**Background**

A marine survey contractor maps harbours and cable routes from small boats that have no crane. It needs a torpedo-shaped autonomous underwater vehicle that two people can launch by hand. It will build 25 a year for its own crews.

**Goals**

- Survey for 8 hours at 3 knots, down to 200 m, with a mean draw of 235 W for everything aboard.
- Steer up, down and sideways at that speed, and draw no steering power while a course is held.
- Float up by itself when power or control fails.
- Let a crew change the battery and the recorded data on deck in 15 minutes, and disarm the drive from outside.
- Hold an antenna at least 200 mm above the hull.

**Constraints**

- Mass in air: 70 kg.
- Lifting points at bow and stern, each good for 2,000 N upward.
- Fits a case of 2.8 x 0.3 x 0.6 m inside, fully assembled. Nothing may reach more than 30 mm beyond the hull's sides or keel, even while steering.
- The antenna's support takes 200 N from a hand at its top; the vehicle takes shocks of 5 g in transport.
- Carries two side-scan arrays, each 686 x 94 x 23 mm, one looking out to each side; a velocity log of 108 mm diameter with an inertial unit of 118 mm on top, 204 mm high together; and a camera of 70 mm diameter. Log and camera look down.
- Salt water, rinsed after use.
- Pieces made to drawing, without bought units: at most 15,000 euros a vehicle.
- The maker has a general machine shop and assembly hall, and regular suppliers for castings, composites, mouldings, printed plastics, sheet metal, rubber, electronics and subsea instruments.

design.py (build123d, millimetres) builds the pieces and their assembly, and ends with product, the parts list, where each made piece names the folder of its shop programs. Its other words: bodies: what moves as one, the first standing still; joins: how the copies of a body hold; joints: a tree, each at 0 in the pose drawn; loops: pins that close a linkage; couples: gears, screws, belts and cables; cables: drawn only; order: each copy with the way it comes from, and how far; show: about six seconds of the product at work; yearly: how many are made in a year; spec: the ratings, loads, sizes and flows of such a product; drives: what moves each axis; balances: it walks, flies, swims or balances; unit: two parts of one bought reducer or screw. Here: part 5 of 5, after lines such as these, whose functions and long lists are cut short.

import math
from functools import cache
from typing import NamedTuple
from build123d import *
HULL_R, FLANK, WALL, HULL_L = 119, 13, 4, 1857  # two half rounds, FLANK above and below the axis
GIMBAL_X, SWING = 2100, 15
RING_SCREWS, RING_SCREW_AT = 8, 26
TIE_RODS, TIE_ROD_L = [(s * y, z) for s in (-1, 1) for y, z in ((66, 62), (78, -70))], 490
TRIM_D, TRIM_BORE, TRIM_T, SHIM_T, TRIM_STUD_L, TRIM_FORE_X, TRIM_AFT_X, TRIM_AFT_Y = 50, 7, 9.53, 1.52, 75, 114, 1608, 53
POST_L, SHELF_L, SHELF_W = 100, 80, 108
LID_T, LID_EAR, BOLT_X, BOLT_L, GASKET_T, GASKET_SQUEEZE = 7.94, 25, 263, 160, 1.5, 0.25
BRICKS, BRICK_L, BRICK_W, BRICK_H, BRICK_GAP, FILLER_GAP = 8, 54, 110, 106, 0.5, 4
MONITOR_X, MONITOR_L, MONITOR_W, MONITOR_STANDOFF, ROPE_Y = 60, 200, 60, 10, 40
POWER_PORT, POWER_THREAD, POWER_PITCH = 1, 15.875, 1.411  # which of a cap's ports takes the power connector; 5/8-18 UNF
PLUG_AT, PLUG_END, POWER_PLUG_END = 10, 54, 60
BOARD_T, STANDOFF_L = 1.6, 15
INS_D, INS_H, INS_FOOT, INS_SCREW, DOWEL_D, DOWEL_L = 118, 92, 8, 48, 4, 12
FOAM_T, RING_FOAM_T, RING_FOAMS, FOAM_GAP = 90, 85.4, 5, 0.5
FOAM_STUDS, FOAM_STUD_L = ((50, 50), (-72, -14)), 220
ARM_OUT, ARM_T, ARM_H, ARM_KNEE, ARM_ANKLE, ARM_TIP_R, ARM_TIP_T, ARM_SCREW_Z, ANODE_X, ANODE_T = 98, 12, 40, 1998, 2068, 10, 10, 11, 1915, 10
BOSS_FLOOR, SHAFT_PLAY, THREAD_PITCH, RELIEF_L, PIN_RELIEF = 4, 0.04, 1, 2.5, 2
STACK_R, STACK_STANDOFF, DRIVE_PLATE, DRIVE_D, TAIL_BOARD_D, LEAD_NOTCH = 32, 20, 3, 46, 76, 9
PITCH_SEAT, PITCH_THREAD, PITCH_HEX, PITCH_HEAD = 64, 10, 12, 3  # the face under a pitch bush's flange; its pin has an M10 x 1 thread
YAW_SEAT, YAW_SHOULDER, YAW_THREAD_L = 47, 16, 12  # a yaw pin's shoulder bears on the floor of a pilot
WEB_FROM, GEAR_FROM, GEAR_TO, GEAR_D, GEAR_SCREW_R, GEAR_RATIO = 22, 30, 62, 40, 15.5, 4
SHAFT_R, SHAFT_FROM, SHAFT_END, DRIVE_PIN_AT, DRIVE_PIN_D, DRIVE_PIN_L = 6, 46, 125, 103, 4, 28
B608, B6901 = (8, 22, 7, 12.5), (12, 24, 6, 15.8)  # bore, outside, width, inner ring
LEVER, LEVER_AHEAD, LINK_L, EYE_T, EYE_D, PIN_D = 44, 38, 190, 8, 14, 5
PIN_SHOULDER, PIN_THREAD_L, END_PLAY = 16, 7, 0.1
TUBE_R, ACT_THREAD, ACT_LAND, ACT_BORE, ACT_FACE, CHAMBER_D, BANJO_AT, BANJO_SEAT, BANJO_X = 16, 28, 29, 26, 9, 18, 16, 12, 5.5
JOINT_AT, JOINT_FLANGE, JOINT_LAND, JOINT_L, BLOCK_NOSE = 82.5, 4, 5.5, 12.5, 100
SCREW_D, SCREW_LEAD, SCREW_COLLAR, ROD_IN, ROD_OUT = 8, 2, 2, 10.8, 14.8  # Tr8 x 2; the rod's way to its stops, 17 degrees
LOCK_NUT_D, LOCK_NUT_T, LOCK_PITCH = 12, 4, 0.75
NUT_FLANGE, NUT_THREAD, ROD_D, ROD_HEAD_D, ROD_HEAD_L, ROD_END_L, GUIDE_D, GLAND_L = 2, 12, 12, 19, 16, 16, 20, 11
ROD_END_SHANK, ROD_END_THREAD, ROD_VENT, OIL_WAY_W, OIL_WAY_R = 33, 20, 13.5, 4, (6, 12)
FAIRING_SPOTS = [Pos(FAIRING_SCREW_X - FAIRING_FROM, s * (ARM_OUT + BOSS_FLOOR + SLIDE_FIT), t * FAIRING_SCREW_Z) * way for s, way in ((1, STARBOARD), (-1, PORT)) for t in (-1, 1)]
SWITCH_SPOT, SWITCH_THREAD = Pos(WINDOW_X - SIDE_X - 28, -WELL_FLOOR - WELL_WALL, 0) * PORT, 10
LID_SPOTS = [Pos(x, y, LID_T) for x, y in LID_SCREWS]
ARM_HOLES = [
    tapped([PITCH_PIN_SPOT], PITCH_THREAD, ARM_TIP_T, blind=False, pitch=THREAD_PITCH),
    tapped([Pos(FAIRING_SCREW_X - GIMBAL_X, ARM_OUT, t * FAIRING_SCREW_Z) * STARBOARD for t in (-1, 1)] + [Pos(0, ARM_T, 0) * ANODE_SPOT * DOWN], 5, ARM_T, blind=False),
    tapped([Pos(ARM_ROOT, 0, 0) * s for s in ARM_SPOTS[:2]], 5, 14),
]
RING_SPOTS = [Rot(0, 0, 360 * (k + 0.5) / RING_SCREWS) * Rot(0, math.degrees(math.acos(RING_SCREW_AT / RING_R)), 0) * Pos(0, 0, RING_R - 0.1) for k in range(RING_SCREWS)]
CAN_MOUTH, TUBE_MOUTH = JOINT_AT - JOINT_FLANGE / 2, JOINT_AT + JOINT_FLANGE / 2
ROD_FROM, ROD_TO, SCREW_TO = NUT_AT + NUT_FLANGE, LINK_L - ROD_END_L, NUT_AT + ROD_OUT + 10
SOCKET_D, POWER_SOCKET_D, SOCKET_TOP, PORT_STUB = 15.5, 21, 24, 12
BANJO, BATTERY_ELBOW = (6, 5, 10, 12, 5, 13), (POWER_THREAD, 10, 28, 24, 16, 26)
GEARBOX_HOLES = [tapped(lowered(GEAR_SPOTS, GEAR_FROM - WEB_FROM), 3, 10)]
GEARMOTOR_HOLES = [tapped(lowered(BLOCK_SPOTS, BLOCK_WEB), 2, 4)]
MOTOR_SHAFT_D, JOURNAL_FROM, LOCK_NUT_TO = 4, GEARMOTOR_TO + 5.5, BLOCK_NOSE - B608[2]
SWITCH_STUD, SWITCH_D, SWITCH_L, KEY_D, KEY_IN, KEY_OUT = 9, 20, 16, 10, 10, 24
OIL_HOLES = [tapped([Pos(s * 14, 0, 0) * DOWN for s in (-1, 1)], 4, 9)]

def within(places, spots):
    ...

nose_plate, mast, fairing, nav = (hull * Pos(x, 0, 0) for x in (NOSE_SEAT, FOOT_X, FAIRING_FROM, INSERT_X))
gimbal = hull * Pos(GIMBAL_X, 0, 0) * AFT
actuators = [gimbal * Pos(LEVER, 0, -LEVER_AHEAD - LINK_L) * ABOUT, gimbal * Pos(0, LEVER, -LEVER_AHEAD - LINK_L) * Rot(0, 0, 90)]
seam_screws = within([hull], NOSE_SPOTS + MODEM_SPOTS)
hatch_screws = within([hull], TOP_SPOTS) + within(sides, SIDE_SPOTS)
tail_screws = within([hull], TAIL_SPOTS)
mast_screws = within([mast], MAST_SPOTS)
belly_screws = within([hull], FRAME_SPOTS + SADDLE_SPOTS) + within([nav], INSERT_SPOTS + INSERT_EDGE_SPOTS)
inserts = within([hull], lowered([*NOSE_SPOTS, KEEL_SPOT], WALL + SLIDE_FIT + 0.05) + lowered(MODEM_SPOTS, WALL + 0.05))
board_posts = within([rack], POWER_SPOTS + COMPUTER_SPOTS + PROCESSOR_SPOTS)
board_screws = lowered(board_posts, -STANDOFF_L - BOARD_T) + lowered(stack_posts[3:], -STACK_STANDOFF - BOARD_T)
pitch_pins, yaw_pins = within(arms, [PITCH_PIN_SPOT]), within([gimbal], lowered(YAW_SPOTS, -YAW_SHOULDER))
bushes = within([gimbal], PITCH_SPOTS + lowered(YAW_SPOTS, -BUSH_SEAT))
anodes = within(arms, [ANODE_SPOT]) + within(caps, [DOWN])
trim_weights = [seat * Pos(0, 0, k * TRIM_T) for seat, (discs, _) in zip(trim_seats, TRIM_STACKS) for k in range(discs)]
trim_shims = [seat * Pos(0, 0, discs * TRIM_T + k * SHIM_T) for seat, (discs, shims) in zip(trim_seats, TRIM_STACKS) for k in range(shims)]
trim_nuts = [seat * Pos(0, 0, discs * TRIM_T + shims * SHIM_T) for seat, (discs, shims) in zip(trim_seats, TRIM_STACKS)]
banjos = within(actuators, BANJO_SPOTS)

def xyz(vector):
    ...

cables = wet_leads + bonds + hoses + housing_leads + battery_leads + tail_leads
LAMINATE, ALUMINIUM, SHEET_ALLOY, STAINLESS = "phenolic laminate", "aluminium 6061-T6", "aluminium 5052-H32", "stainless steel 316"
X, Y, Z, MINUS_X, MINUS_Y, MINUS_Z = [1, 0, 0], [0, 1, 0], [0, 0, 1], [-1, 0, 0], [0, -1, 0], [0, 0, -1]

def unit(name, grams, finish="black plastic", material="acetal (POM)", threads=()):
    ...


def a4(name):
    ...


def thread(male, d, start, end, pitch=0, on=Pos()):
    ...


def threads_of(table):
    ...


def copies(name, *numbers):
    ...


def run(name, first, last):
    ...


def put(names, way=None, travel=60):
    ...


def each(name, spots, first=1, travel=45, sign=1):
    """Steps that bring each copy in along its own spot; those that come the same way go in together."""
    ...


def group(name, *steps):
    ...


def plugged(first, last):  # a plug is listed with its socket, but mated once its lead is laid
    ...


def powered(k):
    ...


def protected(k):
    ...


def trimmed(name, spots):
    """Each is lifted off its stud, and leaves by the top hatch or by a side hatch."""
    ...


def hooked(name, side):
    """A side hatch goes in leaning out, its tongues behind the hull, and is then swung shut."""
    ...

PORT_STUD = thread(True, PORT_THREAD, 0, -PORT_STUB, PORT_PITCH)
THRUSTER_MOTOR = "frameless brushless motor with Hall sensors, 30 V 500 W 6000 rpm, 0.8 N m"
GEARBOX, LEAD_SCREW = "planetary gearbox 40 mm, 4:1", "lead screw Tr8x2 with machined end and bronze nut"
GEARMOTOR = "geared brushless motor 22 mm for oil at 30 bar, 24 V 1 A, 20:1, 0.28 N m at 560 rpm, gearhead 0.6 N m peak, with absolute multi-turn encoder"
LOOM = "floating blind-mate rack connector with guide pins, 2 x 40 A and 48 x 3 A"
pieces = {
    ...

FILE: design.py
    "Sonar processor": unit("sonar processor with Ethernet switch and heat sink, 12 V 18 W", 480, "green plastic", "FR4"),
    "Thruster drive": unit("brushless servo drive on heat spreader, 12 to 48 V, 30 A, RS-485", 90, "aluminium", ALUMINIUM),
    "Fan": unit("fan 60x60x15, 12 V 1.5 W, 30 m3/h", 40, material="PBT-GF30"),
    "Loom plug": unit("plug of a " + LOOM, 95, material="PBT-GF30"),
    "Loom socket": unit("socket of a " + LOOM, 60, material="PBT-GF30"),
    "Leak probe": unit("sponge-tipped leak probe, self-adhesive", 1, "white plastic", "FR4"),
    "Depth sensor": unit("pressure sensor 30 bar, 7/16-20, with O-ring", 60, "stainless steel", STAINLESS, [PORT_STUD]),
    "Vacuum plug": unit("vacuum test and relief plug, 7/16-20, with O-ring", 25, "stainless steel", STAINLESS, [PORT_STUD]),
    "Main switch": unit("potted magnetic key switch, closed while its key is home, 48 V 1 A, M10, 300 m", 14,
                        threads=[thread(True, SWITCH_THREAD, 0, -SWITCH_STUD), thread(False, KEY_D, SWITCH_L, SWITCH_L - KEY_IN)]),
    "Arming key": unit("screw-in magnet key for the main switch, M10, with locking patch", 9, threads=[thread(True, KEY_D, SWITCH_L, SWITCH_L - KEY_IN)]),
    "Power connector": unit("keyed wet-mate bulkhead connector, 3 x 40 A and 6 x 5 A, 5/8-18, with O-ring", 85, "stainless steel", STAINLESS,
                            [thread(True, POWER_THREAD, 0, -PORT_STUB, POWER_PITCH), thread(True, POWER_SOCKET_D, PLUG_AT, SOCKET_TOP, 1.5)]),
    "Power plug": unit("keyed wet-mate cable plug with locking sleeve, 3 x 40 A and 6 x 5 A", 55, "#d81414 plastic", threads=[thread(False, POWER_SOCKET_D, PLUG_AT, SOCKET_TOP, 1.5)]),
    "Bulkhead connector": unit("keyed wet-mate bulkhead connector, 8 x 5 A, 7/16-20, with O-ring", 40, "stainless steel", STAINLESS, [PORT_STUD, thread(True, SOCKET_D, PLUG_AT, SOCKET_TOP, 1.5)]),
    "Cable plug": unit("keyed wet-mate cable plug with locking sleeve", 30, "#d81414 plastic", threads=[thread(False, SOCKET_D, PLUG_AT, SOCKET_TOP, 1.5)]),
    "Oil compensator": unit("spring-loaded oil compensator, 80 ml, 0.3 bar", 320, "white plastic", threads=threads_of(OIL_HOLES)),
    "Anode": unit("zinc anode, 26 x 10", 30, "zinc", "zinc"),
    "Small anode": unit("zinc anode, 16 x 10", 10, "zinc", "zinc"),
    "Thruster stator": unit(THRUSTER_MOTOR, 290, "copper", "electrical steel M270-35A"),
    "Thruster rotor": unit(THRUSTER_MOTOR, 115, "steel", "steel C45"),
    "Gearbox case": unit(GEARBOX, 190, "steel", "steel C45", threads_of(GEARBOX_HOLES)),
    "Gearbox sun": unit(GEARBOX, 14, "steel", "steel C45"),
    "Gearbox carrier": unit(GEARBOX, 45, "steel", "steel C45"),
    "Steering gearmotor": unit(GEARMOTOR, 115, "steel", "steel C45", threads_of(GEARMOTOR_HOLES)),
    "Gearmotor shaft": unit(GEARMOTOR, 3, "steel", "steel C45"),
    "Lead screw": unit(LEAD_SCREW, 20, "stainless steel", STAINLESS, [thread(True, B608[0], JOURNAL_FROM, LOCK_NUT_TO, LOCK_PITCH)]),
    "Bearing lock nut": unit("round lock nut M8x0.75, with locking patch", 2, "stainless steel", STAINLESS, [thread(False, B608[0], LOCK_NUT_TO - LOCK_NUT_T, LOCK_NUT_TO, LOCK_PITCH)]),
    "Stop washer": unit("small washer ISO 7092, 15x24x2.5", 5, "stainless steel", STAINLESS),
    "Lead nut": unit(LEAD_SCREW, 8, "bronze", "phosphor bronze", [thread(True, NUT_THREAD, ROD_FROM, ROD_FROM + 8, THREAD_PITCH)]),
    "Rod end": unit("rod end bearing M5, polymer lined", 13, "stainless steel", STAINLESS, [thread(True, 5, ROD_END_THREAD - ROD_END_SHANK, -ROD_END_SHANK)]),
    "Banjo fitting": unit("sealed banjo fitting M6, for cable or hose", 8, "stainless steel", STAINLESS, [thread(True, 6, 0, -BANJO[1])]),
    "Motor penetrator": unit("potted cable penetrator M12x1.5, with O-ring", 20, "stainless steel", STAINLESS, [thread(True, 12, 0, -12, 1.5)]),
    "Oil barb": unit("hose barb M6, with sealing washer", 5, "stainless steel", STAINLESS, [thread(True, 6, 0, -6)]),
    "Shaft seal": unit("rotary lip seal 12x22x7", 4, "black rubber", "rubber FKM"),
    "Pivot bush": unit("flanged polymer plain bearing 8x10x8", 0.5, "white plastic"),
    "Eye bush": unit("polymer plain bearing 5x7x8", 0.2, "white plastic"),
    "Pivot pin": unit("low-head shoulder screw 8x16 M6, with locking patch", 12, "stainless steel", STAINLESS, [thread(True, 6, -YAW_SHOULDER, -YAW_SHOULDER - YAW_THREAD_L)]),
    "Actuator pin": unit("low-head shoulder screw 5x16 M4, titanium grade 5, with locking patch", 3, "titanium", "titanium grade 2", [thread(True, 4, -PIN_SHOULDER, -PIN_SHOULDER - PIN_THREAD_L)]),
    **{name: unit("wide washer ISO 7093, 6.4x18x1.6", 3, "stainless steel", STAINLESS) for name in ("Propeller washer", "Foam washer")},
    "Battery bolt": unit(f"extra-long socket cap screw M6x{BOLT_L}, A4, with locking patch", 38, "stainless steel", STAINLESS, [thread(True, 6, 24 - BOLT_L, -BOLT_L)]),
    "Thumb screw": unit("knurled thumb screw DIN 464 M4x10, with locking patch", 8, "stainless steel", STAINLESS, [thread(True, 4, 0, -10)]),
    "Shelf post": unit("hexagon standoff M4x100", 28, "stainless steel", STAINLESS, [thread(True, 4, 0, -16), thread(False, 4, POST_L, POST_L - 10)]),
    "Board standoff": unit("hexagon standoff M3x15", 2.5, "stainless steel", STAINLESS, [thread(True, 3, 0, -6), thread(False, 3, STANDOFF_L, STANDOFF_L - 7.5)]),
    "Monitor standoff": unit("insulating hexagon standoff M3x10", 0.3, "white plastic", "PA6", [thread(True, 3, 0, -4.5), thread(False, 3, MONITOR_STANDOFF, MONITOR_STANDOFF - 7.5)]),
    "Stack standoff": unit("hexagon standoff M3x20", 1.5, "aluminium", ALUMINIUM, [thread(True, 3, 0, -6), thread(False, 3, STACK_STANDOFF, STACK_STANDOFF - 7.5)]),
    **{f"Bearing {ring} ring": {"bought": "BEARING 608"} for ring in ("inner", "outer")},  # both sizes open, with C3 clearance
    **{f"Shaft bearing {ring} ring": {"bought": "BEARING 6901"} for ring in ("inner", "outer")},
    **{name: {"bought": "ORING " + size, "material": "rubber NBR"} for name, size in {
        "Housing O-ring": "165x3", "Controller O-ring": "76.4x2", "Motor cap O-ring": "51.4x2", "Retainer O-ring": "36.4x2", "Actuator O-ring": "26.3x1.5", "Rod O-ring": "11.6x2"}.items()},
    **{name: a4(size) for name, size in {
        "Skin screw": "ISO7380 M5x12", "Long skin screw": "ISO7380 M5x16", "Mast screw": "ISO7380 M5x20", "Belly screw": "ISO10642 M4x16", "Anode screw": "ISO4762 M5x16", "Lid screw": "ISO4762 M4x20",
        "Insert": "INSERT M5x8", "Probe insert": "INSERT M4x8", "Clinch nut": "CLINCH M6", "Tie rod": f"ROD M6x{TIE_ROD_L}", "Tie rod washer": "ISO7089 M6", "Tie rod nut": "ISO7040 M6",
        "Foam nut": "ISO7040 M6", "Trim nut": "ISO7040 M6", "Rod end nut": "ISO4035 M5", "Switch nut": "ISO4035 M10", "Keel screw": "ISO10642 M5x12", "Small anode screw": "ISO4762 M4x16",
        "Drive pin": f"ISO2338 {DRIVE_PIN_D}x{DRIVE_PIN_L}", "Heading dowel": f"ISO2338 {DOWEL_D}x{DOWEL_L}"}.items()},
    # These are locked against shaking by a nylon patch (DIN 267-28), which does the plastics no harm.
    **{name: a4(size + " with locking patch") for name, size in {
        "Tail handle screw": "ISO7380 M8x20", "Nose plate screw": "ISO10642 M6x30", "Nose handle screw": "ISO10642 M8x25", "Stem screw": "ISO10642 M6x30", "Tray screw": "ISO10642 M4x10",
        "Controller screw": "ISO10642 M4x30", "Anchor screw": "ISO10642 M4x25", "Compensator screw": "ISO10642 M4x20", "Arm screw": "ISO10642 M5x25", "Lug screw": "ISO10642 M4x16",
        "Sensor screw": "ISO4762 M4x12", "Frame screw": "ISO4762 M5x16",
        "Flange screw": "ISO4762 M4x10", "Tab screw": "ISO4762 M4x30", "Rail screw": "ISO4762 M5x20", "Modem screw": "ISO4762 M4x16", "Rack screw": "ISO4762 M4x10", "Disc screw": "ISO4762 M4x12",
        "Board screw": "ISO4762 M3x6", "Closing screw": "ISO4762 M3x10", "Yoke screw": "ISO4762 M5x20", "Horn screw": "ISO4762 M4x40", "Motor screw": "ISO4762 M4x25", "Thruster screw": "ISO4762 M3x16",
        "Duct screw": "ISO4762 M4x20", "Propeller screw": "ISO4762 M6x12", "Gearmotor screw": "ISO4762 M2x6", "Ring screw": "ISO10642 M3x6", "Chock screw": "ISO4762 M4x35", "Loom screw": "ISO4762 M4x25",
        "Fan screw": "ISO4762 M4x20", "Trim stud": f"ROD M6x{TRIM_STUD_L}", "Foam stud": f"ROD M6x{FOAM_STUD_L}"}.items()},
}
# These threads, and those of the lead nuts and the rod ends, go in with thread lock.
CUT_THREADS = {
    "Pitch pin": [thread(True, PITCH_THREAD, -PIN_RELIEF, -ARM_TIP_T, THREAD_PITCH)],
    "Tail arm": threads_of(ARM_HOLES[:1]),
    "Actuator can": [thread(False, ACT_THREAD, CAN_MOUTH - JOINT_LAND - 1, CAN_MOUTH - JOINT_L - 0.5, THREAD_PITCH)],
    "Actuator tube": [thread(False, ACT_THREAD, TUBE_MOUTH + JOINT_LAND + 1, TUBE_MOUTH + JOINT_L + 0.5, THREAD_PITCH)],
    "Actuator block": [thread(True, ACT_THREAD, face + way * (JOINT_LAND + 2), face + way * JOINT_L, THREAD_PITCH) for face, way in ((CAN_MOUTH, -1), (TUBE_MOUTH, 1))],
}
for name, planned in CUT_THREADS.items():
    pieces[name]["threads"] = planned


def actuator_bodies(name, k):
    two = (2 * k - 1, 2 * k)
    return {
        f"{name} actuator": [*(f"{n}-{k}" for n in ("Actuator can", "Actuator block", "Actuator tube", "Steering gearmotor", "Stop washer", "Rod O-ring", "Eye bush")), f"Bearing outer ring-{k + 2}",
                             *copies("Actuator O-ring", *two), *copies("Banjo fitting", *two), *run("Gearmotor screw", 3 * k - 2, 3 * k)],
        f"{name} screw": [f"Gearmotor shaft-{k}", f"Lead screw-{k}", f"Bearing lock nut-{k}", f"Bearing inner ring-{k + 2}"],
        f"{name} rod": [f"{n}-{k}" for n in ("Actuator rod", "Lead nut", "Rod end", "Rod end nut")],
    }


def actuator_joints(name, k, on):
    at, pin = xyz(actuators[k - 1].position), Y if name == "pitch" else Z
    return [
        {"name": f"{name} actuator", "type": "hinge", "on": on, "moves": f"{name} actuator", "at": at, "axis": pin},
        {"name": f"{name} rod", "type": "slide", "on": f"{name} actuator", "moves": f"{name} rod", "at": at, "axis": X},
        {"name": f"{name} screw", "type": "hinge", "on": f"{name} actuator", "moves": f"{name} screw", "at": at, "axis": X},
    ]

def actuator_steps(name, k):
    at = actuators[k - 1]
    return group(
        f"{name} actuator",
        put(f"Actuator block-{k}"), put(f"Actuator O-ring-{2 * k - 1}", MINUS_X), put(f"Actuator O-ring-{2 * k}", X),
        put([f"Steering gearmotor-{k}", f"Gearmotor shaft-{k}"], MINUS_X), put(run("Gearmotor screw", 3 * k - 2, 3 * k), X),
        group(f"{name} screw", put(f"Lead screw-{k}"), put([f"Bearing outer ring-{k + 2}", f"Bearing inner ring-{k + 2}"], MINUS_X), put(f"Bearing lock nut-{k}", MINUS_X)),
        put(f"@{name} screw", X), put(f"Stop washer-{k}", X),
        group(f"{name} rod", put(f"Actuator rod-{k}"), put(f"Lead nut-{k}", MINUS_X)), put(f"@{name} rod", X),
        group(f"{name} tube", put(f"Actuator tube-{k}"), put(f"Rod O-ring-{k}", X)), put(f"@{name} tube", X, 110),
        put(f"Actuator can-{k}", MINUS_X, 80), put(f"Eye bush-{k}", xyz(at.y_axis.direction)), *each("Banjo fitting", banjos[2 * k - 2:2 * k], 2 * k - 1),
        group(f"{name} rod end", put(f"Rod end-{k}"), put(f"Rod end nut-{k}", MINUS_X)), put(f"@{name} rod end", X),
    )


def sonar_steps(k, out):
    inward = [-v for v in out]
    return [group(f"sonar {k}", put(f"Sonar carrier-{k}"), put(f"Sonar array-{k}", out), put(run("Sensor screw", 6 * k - 5, 6 * k), inward)), put(f"@sonar {k}", out, 80), put(run("Tab screw", 6 * k - 5, 6 * k), out)]


main_housing = group(
    "main housing",
    put("Main housing cap-2"), put("Housing O-ring-3", MINUS_X), put("Housing O-ring-4", MINUS_X), *powered(2), *plugged(6, 12), put("Anode-4", X), put("Anode screw-4", X), put("Leak probe-1", MINUS_X),
    put("Rack-1", MINUS_X), put(run("Rack screw", 1, 2), MINUS_X), put("Rack disc-1", MINUS_X), put(copies("Disc screw", 1, 2), X), put("Loom socket-1", MINUS_X), put(copies("Disc screw", 3, 4), MINUS_X),
    put("Fan-1", MINUS_Z), put(run("Fan screw", 1, 4), MINUS_Z), *each("Board standoff", board_posts, travel=20),
    put(["Power board-1", "Computer-1"], Z), put("Sonar processor-1", MINUS_Z), *each("Board screw", board_screws[:12], travel=20), put("Main housing tube-1", MINUS_X, 450),
    group("front cap", put("Main housing cap-1"), put("Housing O-ring-1", X), put("Housing O-ring-2", X), *powered(1), *plugged(1, 5),
          put(["Depth sensor-1", "Vacuum plug-1", "Anode-3"], MINUS_X), put("Anode screw-3", MINUS_X), put("Loom plug-1", X), put(copies("Loom screw", 1, 2), X)),
    put("@front cap", MINUS_X),
)
chassis = group(
    "chassis",
    put("Mid frame-1"), put([*copies("Sonar rail", 1, 2), *copies("Keel rail", 1, 2)], MINUS_X), put(run("Rail screw", 1, 4), X), put(copies("Trim stud", 1, 2), Z, 30),
    put("Bow foam-1", MINUS_X, 110), put("Bow frame-1", MINUS_X), put(run("Rail screw", 5, 8), MINUS_X),
    group("tray", put("Battery tray-1"), put(copies("Clinch nut", 1, 2), MINUS_Z)), put("@tray", Z, 260), put(run("Tray screw", 1, 6), Z), put(copies("Battery chock", 1, 2), Z), put(run("Chock screw", 1, 4), Z),
    put("Camera-1", Z, 260), put(run("Shelf post", 1, 4), Z), put("Shelf-1", Z), put(run("Tray screw", 7, 10), Z), put("Flank foam-1", MINUS_Y), put("Flank foam-2", Y), put(copies("Shoulder foam", 1, 2), Z),
    main_housing, put("@main housing", X, 100), *(put(name, X, 520) for name in run("Ring foam", 1, RING_FOAMS)), put("Aft frame-1", X, 100), put(run("Tie rod", 1, 4), X, 520),
    *({"put": [f"{name}-{k}"], "path": [[-20, 0, 0], [-20, 2 * y, 0]]} for name in ("Tie rod washer", "Tie rod nut") for k, (y, _) in enumerate(TIE_RODS, 1)),
    put(run("Tie rod washer", 5, 8), X), put(run("Tie rod nut", 5, 8), X),
)
navigation = group(
    "navigation",
    put("Sensor deck-1"), put(copies("Clinch nut", 3, 4), MINUS_Z), put(copies("Trim stud", 3, 4), Z, 30), put(copies("Saddle", 1, 2), MINUS_Z), put(run("Frame screw", 5, 8), Z), put(copies("Nut strip", 1, 2), MINUS_Z),
    put(["Doppler velocity log-1", "Altimeter-1", "Fluorometer-1"], Z, 80), put([*run("Flange screw", 1, 4), *run("Sensor screw", 15, 18)], Z), put("Deck foam-1", MINUS_Z),
    put(copies("Heading dowel", 1, 2), Z), put("Inertial unit-1", Z), put(run("Frame screw", 9, 12), Z),
)
thruster = group(
    "thruster",
    put("Motor housing-1"), put(["Gearbox case-1", "Gearbox sun-1", "Gearbox carrier-1"], X, 70), put(run("Thruster screw", 1, 3), MINUS_X, 70), put("Thruster stator-1", MINUS_X),
    group("rotor", put("Rotor shaft-1"), put("Thruster rotor-1", MINUS_X), put(["Bearing outer ring-1", "Bearing inner ring-1"], MINUS_X), put(["Bearing outer ring-2", "Bearing inner ring-2"], X)),
    put("@rotor", MINUS_X, 80),
    group("motor cap", put("Motor cap-1"), put("Motor cap O-ring-1", X), put(["Motor penetrator-1", "Oil barb-1"], MINUS_X), *protected(2)), put("@motor cap", MINUS_X), put(run("Closing screw", 3, 6), MINUS_X),
    group("output", put("Propeller shaft-1"), put(["Shaft bearing outer ring-1", "Shaft bearing inner ring-1"], MINUS_X), put(["Shaft bearing outer ring-2", "Shaft bearing inner ring-2"], X),
          put("Bearing retainer-1", X, 80), put("Retainer O-ring-1", MINUS_X), put("Shaft seal-1", X)),
    put("@output", X), put("Seal plate-1", X), put(run("Thruster screw", 4, 7), X), put("Drive pin-1", Z),
)
steering = group(
    "gimbal",
    put("Gimbal ring-1"), *each("Pivot bush", bushes), *each("Ring screw", within([gimbal], RING_SPOTS), travel=15), put("Pivot body-1", MINUS_X, 110), *each("Pivot pin", yaw_pins),
    thruster, put("@thruster", MINUS_X, 160), put(copies("Motor screw", 1, 2), MINUS_X), put("Yaw horn-1", MINUS_X), put(copies("Horn screw", 1, 2), MINUS_X),
    group("yoke", put("Yoke-1"), put(["Pitch lug-1", "Yaw arm-1"], MINUS_X), put(run("Lug screw", 1, 4), X)), put("@yoke", MINUS_Z, 80), put(run("Yoke screw", 1, 3), MINUS_X),
    actuator_steps("yaw", 2), put("@yaw actuator", Z, 80), put(copies("Actuator pin", 3, 4), Z),
)
controller = group(
    "controller",
    put("Controller lid-1"), put("Controller O-ring-1", MINUS_X), *powered(3), *plugged(13, 14), put("Leak probe-2", MINUS_X), put(run("Stack standoff", 1, 3), MINUS_X), put("Thruster drive-1", MINUS_X),
    put(run("Stack standoff", 4, 6), MINUS_X), put("Tail board-1", MINUS_X), put(run("Board screw", 13, 15), MINUS_X),
    group("can", put("Controller can-1"), *powered(4), put("Vacuum plug-2", MINUS_X), *protected(1)), put("@can", MINUS_X, 100), put(copies("Closing screw", 1, 2), X),
)
tail = group(
    "tail",
    put("Tail bulkhead-1"), put([*copies("Tail arm", 1, 2), "Pitch anchor-1"], X), put([*run("Arm screw", 1, 4), *copies("Anchor screw", 1, 2)], MINUS_X),
    *each("Anode", anodes[:2], travel=20), *each("Anode screw", anodes[:2], travel=30),
    controller, put("@controller", MINUS_X, 80), put(run("Controller screw", 1, 4), X),
    steering, put("@gimbal", X, 280), *each("Pitch pin", pitch_pins),
    actuator_steps("pitch", 1), {"put": ["@pitch actuator"], "path": [[0, -3, 0], [0, -3, -15], [4, -3, -15], [4, -3, -130]]}, put(copies("Actuator pin", 1, 2), MINUS_Y, 30),
    put("Oil compensator-1", X, 40), put(copies("Compensator screw", 1, 2), MINUS_X), put(copies("Foam stud", 1, 2), MINUS_X, 30),
    put("Stern foam-1", MINUS_X, 220), put("Quarter foam-1", MINUS_X, 120), put(copies("Foam washer", 1, 2), MINUS_X), put(copies("Foam nut", 1, 2), MINUS_X), put("Tail foam-1", Z), put("Tail foam-2", MINUS_Z),
)
battery_pack = group(
    "battery",
    put("Battery floor-1"), put(copies("Battery side", 1, 2), Z), put(copies("Battery end", 1, 2), Z, 150), put("Oil bladder-1", X, 30), put("Filler plug-1", X),
    *(put(name, Z, 150) for name in run("Cell brick", 1, BRICKS)), put("Battery gasket-1", Z),
    group("lid", put("Battery lid-1"), put(run("Monitor standoff", 1, 4), MINUS_Z), put("Cell monitor-1", MINUS_Z), put(run("Board screw", 16, 19), MINUS_Z), put(["Battery connector-1", "Lid foam-1"], Z), *protected(3)),
    put("@lid", Z), put(run("Lid screw", 1, len(LID_SPOTS)), Z), put("Relief valve-1", Z),
)
order = [
    put("Hull-1"), put([*copies("Top ledge", 1, 2), "Mast backing-1"], MINUS_X, 1000), put(copies("Side ledge", 1, 2), X, 540),
    put("Spine foam-1", X, 1000), put("Crown foam-1", X, 540), *(put(copies("Sill", k, 7 - k), X, 540) for k in (1, 2, 3)),
    group("modem", put("Modem mount-1"), *each("Insert", inserts[10:], 11, 20), put("Acoustic modem-1", Z), put(copies("Modem screw", 1, 2), MINUS_Z)),
    {"put": ["@modem"], "path": [[0, 0, -60], [300, 0, -60]]}, *each("Skin screw", seam_screws[9:], 10), put("Handle backing-1", X, 220),
    chassis, put("@chassis", MINUS_X, 1400), navigation, put("@navigation", X, 500), put("Belly insert-1", MINUS_Z), *each("Belly screw", belly_screws), put("Camera bezel-1", MINUS_Z),
    *sonar_steps(1, MINUS_Y), *sonar_steps(2, Y),
    group("mast", put("Mast foot-1"), put("Mast stem-1", Z), put(copies("Stem screw", 1, 2), MINUS_Z), put("Mast head-1", Z),
          group("antenna", put("Antenna-1"), put("Antenna plug-1", MINUS_Z)), put("@antenna", Z)),
    put("@mast", Z), *each("Mast screw", mast_screws, travel=25),
    tail, put("@tail", X, 300), *each("Long skin screw", tail_screws),
    put("Tail fairing-1", X, 400), *each("Frame screw", within([fairing], FAIRING_SPOTS)), put("Tail handle-1", Z), put(copies("Tail handle screw", 1, 2), Z),
    put("Duct-1", X, 100), put(run("Duct screw", 1, 4), X), put("Propeller-1", X), put("Propeller washer-1", X), put("Propeller screw-1", X),
    put("Nose foam-1", MINUS_X), put("Dome foam-1", MINUS_X),
    group("nose", put("Nose cap-1"), *each("Insert", inserts[:10], travel=20), put("Nose backing-1", X, 180),
          group("nose handle", put("Nose plate-1"), put("Nose handle-1", MINUS_X), put(copies("Nose handle screw", 1, 2), X)), put("@nose handle", MINUS_X), put(run("Nose plate screw", 1, 4), MINUS_X)),
    put("@nose", MINUS_X, 120), *each("Skin screw", seam_screws[:9]), put("Keel screw-1", MINUS_Z),
    *trimmed("Trim weight", trim_weights), *trimmed("Trim shim", trim_shims), *trimmed("Trim nut", trim_nuts),
    battery_pack, put("@battery", Z, 260), put(copies("Battery bolt", 1, 2), Z, 260), put("Data module-1", Z, 140), put(copies("Thumb screw", 1, 2), Z),
    group("top hatch", put("Top hatch-1"), put("Hatch foam-1", MINUS_Z)), put("@top hatch", Z, 80),
    group("port hatch", put("Port hatch-1"), put([*copies("Hatch tongue", 1, 2), "Cheek foam-1"], Y),
          group("well", put("Sensor well-1"), put(copies("Probe insert", 1, 2), X), put("Sound speed probe-1", X, 80), put(copies("Sensor screw", 13, 14), X), put("Main switch-1", MINUS_Y), put("Switch nut-1", Y)),
          put("@well", Y)),
    group("starboard hatch", put("Starboard hatch-1"), put(copies("Hatch tongue", 3, 4), MINUS_Y)),
    hooked("@port hatch", -1), hooked("@starboard hatch", 1), *each("Long skin screw", hatch_screws, 10), put("Arming key-1", MINUS_Y),
]


def glued(base, *names):
    return [[name, base, "glue"] for name in names]


joins = [
    *glued("Hull-1", *(f"{n}-{k}" for n in ("Top ledge", "Side ledge") for k in (1, 2)), *run("Sill", 1, 6), "Mast backing-1", "Spine foam-1", "Crown foam-1", "Camera bezel-1"),
    *glued("Hull-1", "Handle backing-1"),  # an elastic sealant, which only keeps it in place until the handle's screws are in; its thickness isn't drawn
    *glued("Bow frame-1", "Nose foam-1", "Bow foam-1"), *glued("Top hatch-1", "Hatch foam-1"),
    *glued("Port hatch-1", "Sensor well-1", "Cheek foam-1", *copies("Hatch tongue", 1, 2)), *glued("Starboard hatch-1", *copies("Hatch tongue", 3, 4)),
    *(join for saddle in copies("Saddle", 1, 2) for join in glued(saddle, *copies("Nut strip", 1, 2))), *glued("Sensor deck-1", "Deck foam-1"),
    *glued("Nose foam-1", "Dome foam-1"), *glued("Tail bulkhead-1", *copies("Tail foam", 1, 2)), *glued("Battery lid-1", "Lid foam-1"),
    *(join for k in (1, 2) for join in glued(f"Sonar rail-{k}", f"Flank foam-{k}", f"Shoulder foam-{k}")),
    *glued("Mast stem-1", "Mast foot-1", "Mast head-1"), *glued("Mast head-1", "Antenna-1"),
    # The box's plates are solvent-welded, and the bricks bedded in sealant
    *glued("Battery floor-1", *copies("Battery side", 1, 2), *copies("Battery end", 1, 2), *run("Cell brick", 1, BRICKS)),
    *(join for end in copies("Battery end", 1, 2) for join in glued(end, *copies("Battery side", 1, 2))),
    *glued("Main housing cap-2", "Leak probe-1"), *glued("Controller lid-1", "Leak probe-2"), *glued("Motor housing-1", "Thruster stator-1"), *glued("Rotor shaft-1", "Thruster rotor-1"),
    # The inserts are set with heat and the clinch nuts with a press tool; the dowel pins' m6 oversize and the shaft seal's rubber coat aren't drawn
    *([name, base, "press"] for base, names in {
        "Nose cap-1": run("Insert", 1, 10), "Modem mount-1": run("Insert", 11, 14), "Sensor well-1": copies("Probe insert", 1, 2), "Battery tray-1": copies("Clinch nut", 1, 2),
        "Sensor deck-1": copies("Clinch nut", 3, 4), "Doppler velocity log-1": copies("Heading dowel", 1, 2),
        "Gimbal ring-1": run("Pivot bush", 1, 4), "Actuator can-1": ["Eye bush-1"], "Actuator can-2": ["Eye bush-2"],
        "Motor cap-1": ["Bearing outer ring-1"], "Motor housing-1": ["Bearing outer ring-2"], "Rotor shaft-1": copies("Bearing inner ring", 1, 2),
        "Actuator block-1": ["Bearing outer ring-3"], "Actuator block-2": ["Bearing outer ring-4"], "Lead screw-1": ["Bearing inner ring-3"], "Lead screw-2": ["Bearing inner ring-4"],
        "Bearing retainer-1": [*copies("Shaft bearing outer ring", 1, 2), "Shaft seal-1"], "Propeller shaft-1": [*copies("Shaft bearing inner ring", 1, 2), "Drive pin-1"]}.items() for name in names),
]

centre = xyz(gimbal.position)
product = {
    "name": "Autonomous underwater vehicle",
    "yearly": 25,
    "pieces": pieces,
    "bodies": {
        "hull": ["Hull-1"],
        "ring": ["Gimbal ring-1", "Yoke-1", "Pitch lug-1", "Yaw arm-1", *run("Yoke screw", 1, 3), *run("Lug screw", 1, 4), *run("Ring screw", 1, RING_SCREWS), *run("Pivot bush", 1, 4), *copies("Actuator pin", 2, 3)],
        "thruster": [*(f"{n}-1" for n in ("Pivot body", "Yaw horn", "Motor housing", "Motor cap", "Motor cap O-ring", "Thruster stator", "Gearbox case", "Bearing retainer", "Retainer O-ring", "Shaft seal", "Seal plate",
                                          "Motor penetrator", "Oil barb", "Duct")), "Small anode-2", "Small anode screw-2", *copies("Pivot pin", 1, 2), "Actuator pin-4",
                     *copies("Bearing outer ring", 1, 2), *copies("Shaft bearing outer ring", 1, 2),
                     *run("Closing screw", 3, 6), *copies("Horn screw", 1, 2), *copies("Motor screw", 1, 2), *run("Thruster screw", 1, 7), *run("Duct screw", 1, 4)],
        "propeller": ["Propeller-1", "Propeller shaft-1", "Drive pin-1", "Propeller washer-1", "Propeller screw-1", "Gearbox carrier-1", *copies("Shaft bearing inner ring", 1, 2)],
        "rotor": ["Rotor shaft-1", "Thruster rotor-1", "Gearbox sun-1", *copies("Bearing inner ring", 1, 2)],
        **actuator_bodies("pitch", 1),
        **actuator_bodies("yaw", 2),
    },
    "joins": joins,
    "joints": [
        {"name": "pitch", "type": "hinge", "on": "hull", "moves": "ring", "at": centre, "axis": Y, "range": [-SWING, SWING]},
        {"name": "yaw", "type": "hinge", "on": "ring", "moves": "thruster", "at": centre, "axis": Z, "range": [-SWING, SWING]},
        {"name": "propeller", "type": "hinge", "on": "thruster", "moves": "propeller", "at": centre, "axis": X},
        {"name": "rotor", "type": "hinge", "on": "thruster", "moves": "rotor", "at": centre, "axis": X},
        *actuator_joints("pitch", 1, "hull"),
        *actuator_joints("yaw", 2, "ring"),
    ],
    "loops": [  # the rod ends' balls are drawn as plain eyes
        {"between": ["pitch rod", "ring"], "at": xyz((actuators[0] * Pos(0, 0, LINK_L)).position), "axis": Y},
        {"between": ["yaw rod", "thruster"], "at": xyz((actuators[1] * Pos(0, 0, LINK_L)).position), "axis": Z},
    ],
    "couples": [
        {"follows": "rotor", "drive": "propeller", "ratio": GEAR_RATIO, "between": ["Gearbox sun-1", "Gearbox carrier-1"], "unit": True},
        *({"follows": f"{name} screw", "drive": f"{name} rod", "ratio": -360 / SCREW_LEAD, "between": [f"Lead screw-{k}", f"Lead nut-{k}"], "unit": True} for k, name in ((1, "pitch"), (2, "yaw"))),
    ],
    "drives": [  # a steering motor turns its lead screw, which pushes the gimbal on a lever of 30 to 53 mm: the torque is that of the shortest, the speed that of the longest
        *({"joint": name, "by": [f"Steering gearmotor-{k}", f"Gearmotor shaft-{k}"], "rated": 10, "peak": 15, "speed": 20} for k, name in ((1, "pitch"), (2, "yaw"))),
        {"joint": "propeller", "by": ["Thruster stator-1", "Thruster rotor-1"], "rated": 3, "peak": 4.5, "speed": 9000},
    ],
    "balances": True,  # it swims; on deck it lies in a cradle, which isn't part of it
    # Supply: eight bricks in series, 29.6 V 90 Ah, through the cell monitor (40 A, fused), the battery lead and the loom's connector (all contacts 40 A) to the power board (fuse 30 A):
    #   25 A lasting, and 36 A for seconds. The lead's serial pair takes the cells' volts and temperatures and the box's leak trace to the computer.
    # Stop: the arming key, backed out two turns in the port hatch's well, opens the main switch, and with it both of the board's high-side switches; no program has a part in that.
    # Thruster bus, 29.6 V, 22 A lasting: the board's second switch, which a leak in any housing, a hot cell, low charge or the watchdog opens too; the vehicle then floats up.
    #   Tail lead: bus and RS-485, to the thruster drive (30 A) and the tail board (fuse 4 A), which also reads its can's leak probe.
    # 12 V 5 A, from the power board, each lead behind a resettable fuse of its own: modem and fan; and, behind a switch that sheds them at low charge, inertial unit, velocity log, altimeter,
    #   fluorometer, sound speed probe and sonar processor (which feeds both arrays, the camera and the data module). Each sensor's serial pair goes by the board to the computer.
    # 5 V 4 A, from the power board: computer, which feeds and reads the antenna and the depth sensor; leak probe.
    # Thruster motor, 20 A lasting and 30 A at its peak, and its Hall sensors: thruster drive, by the thruster lead.
    # Pitch and yaw motors, 24 V 1 A, held to 1.6 A (0.45 N m), and their encoders (5 V): one three-phase bridge and one input each on the tail board, by the actuator leads.
    # No axis has a brake: the lead screws lock themselves.
    "cables": cables,
    "order": order,
    "show": [
        {"move": {"propeller": 720}, "seconds": 1, "steady": True},
        {"move": {"propeller": 1440, "pitch": SWING}, "seconds": 1, "steady": True},
        {"move": {"propeller": 2520, "pitch": -SWING}, "seconds": 1.5, "steady": True},
        {"move": {"propeller": 3240, "pitch": 0, "yaw": SWING}, "seconds": 1, "steady": True},
        {"move": {"propeller": 4320, "yaw": -SWING}, "seconds": 1.5, "steady": True},
        {"move": {"propeller": 5040, "yaw": 0}, "seconds": 1, "steady": True},
    ],
    "spec": {
        "size": [2480, 2 * HULL_R, None], "grams": 70000, "depth_m": 200, "volts": 29.6, "watts": 235, "run_hours": 8, "ip": 68,
        "loads": [{"on": "Nose handle-1", "newtons": 2000, "way": Z}, {"on": "Tail handle-1", "newtons": 2000, "way": Z}],
    },
}
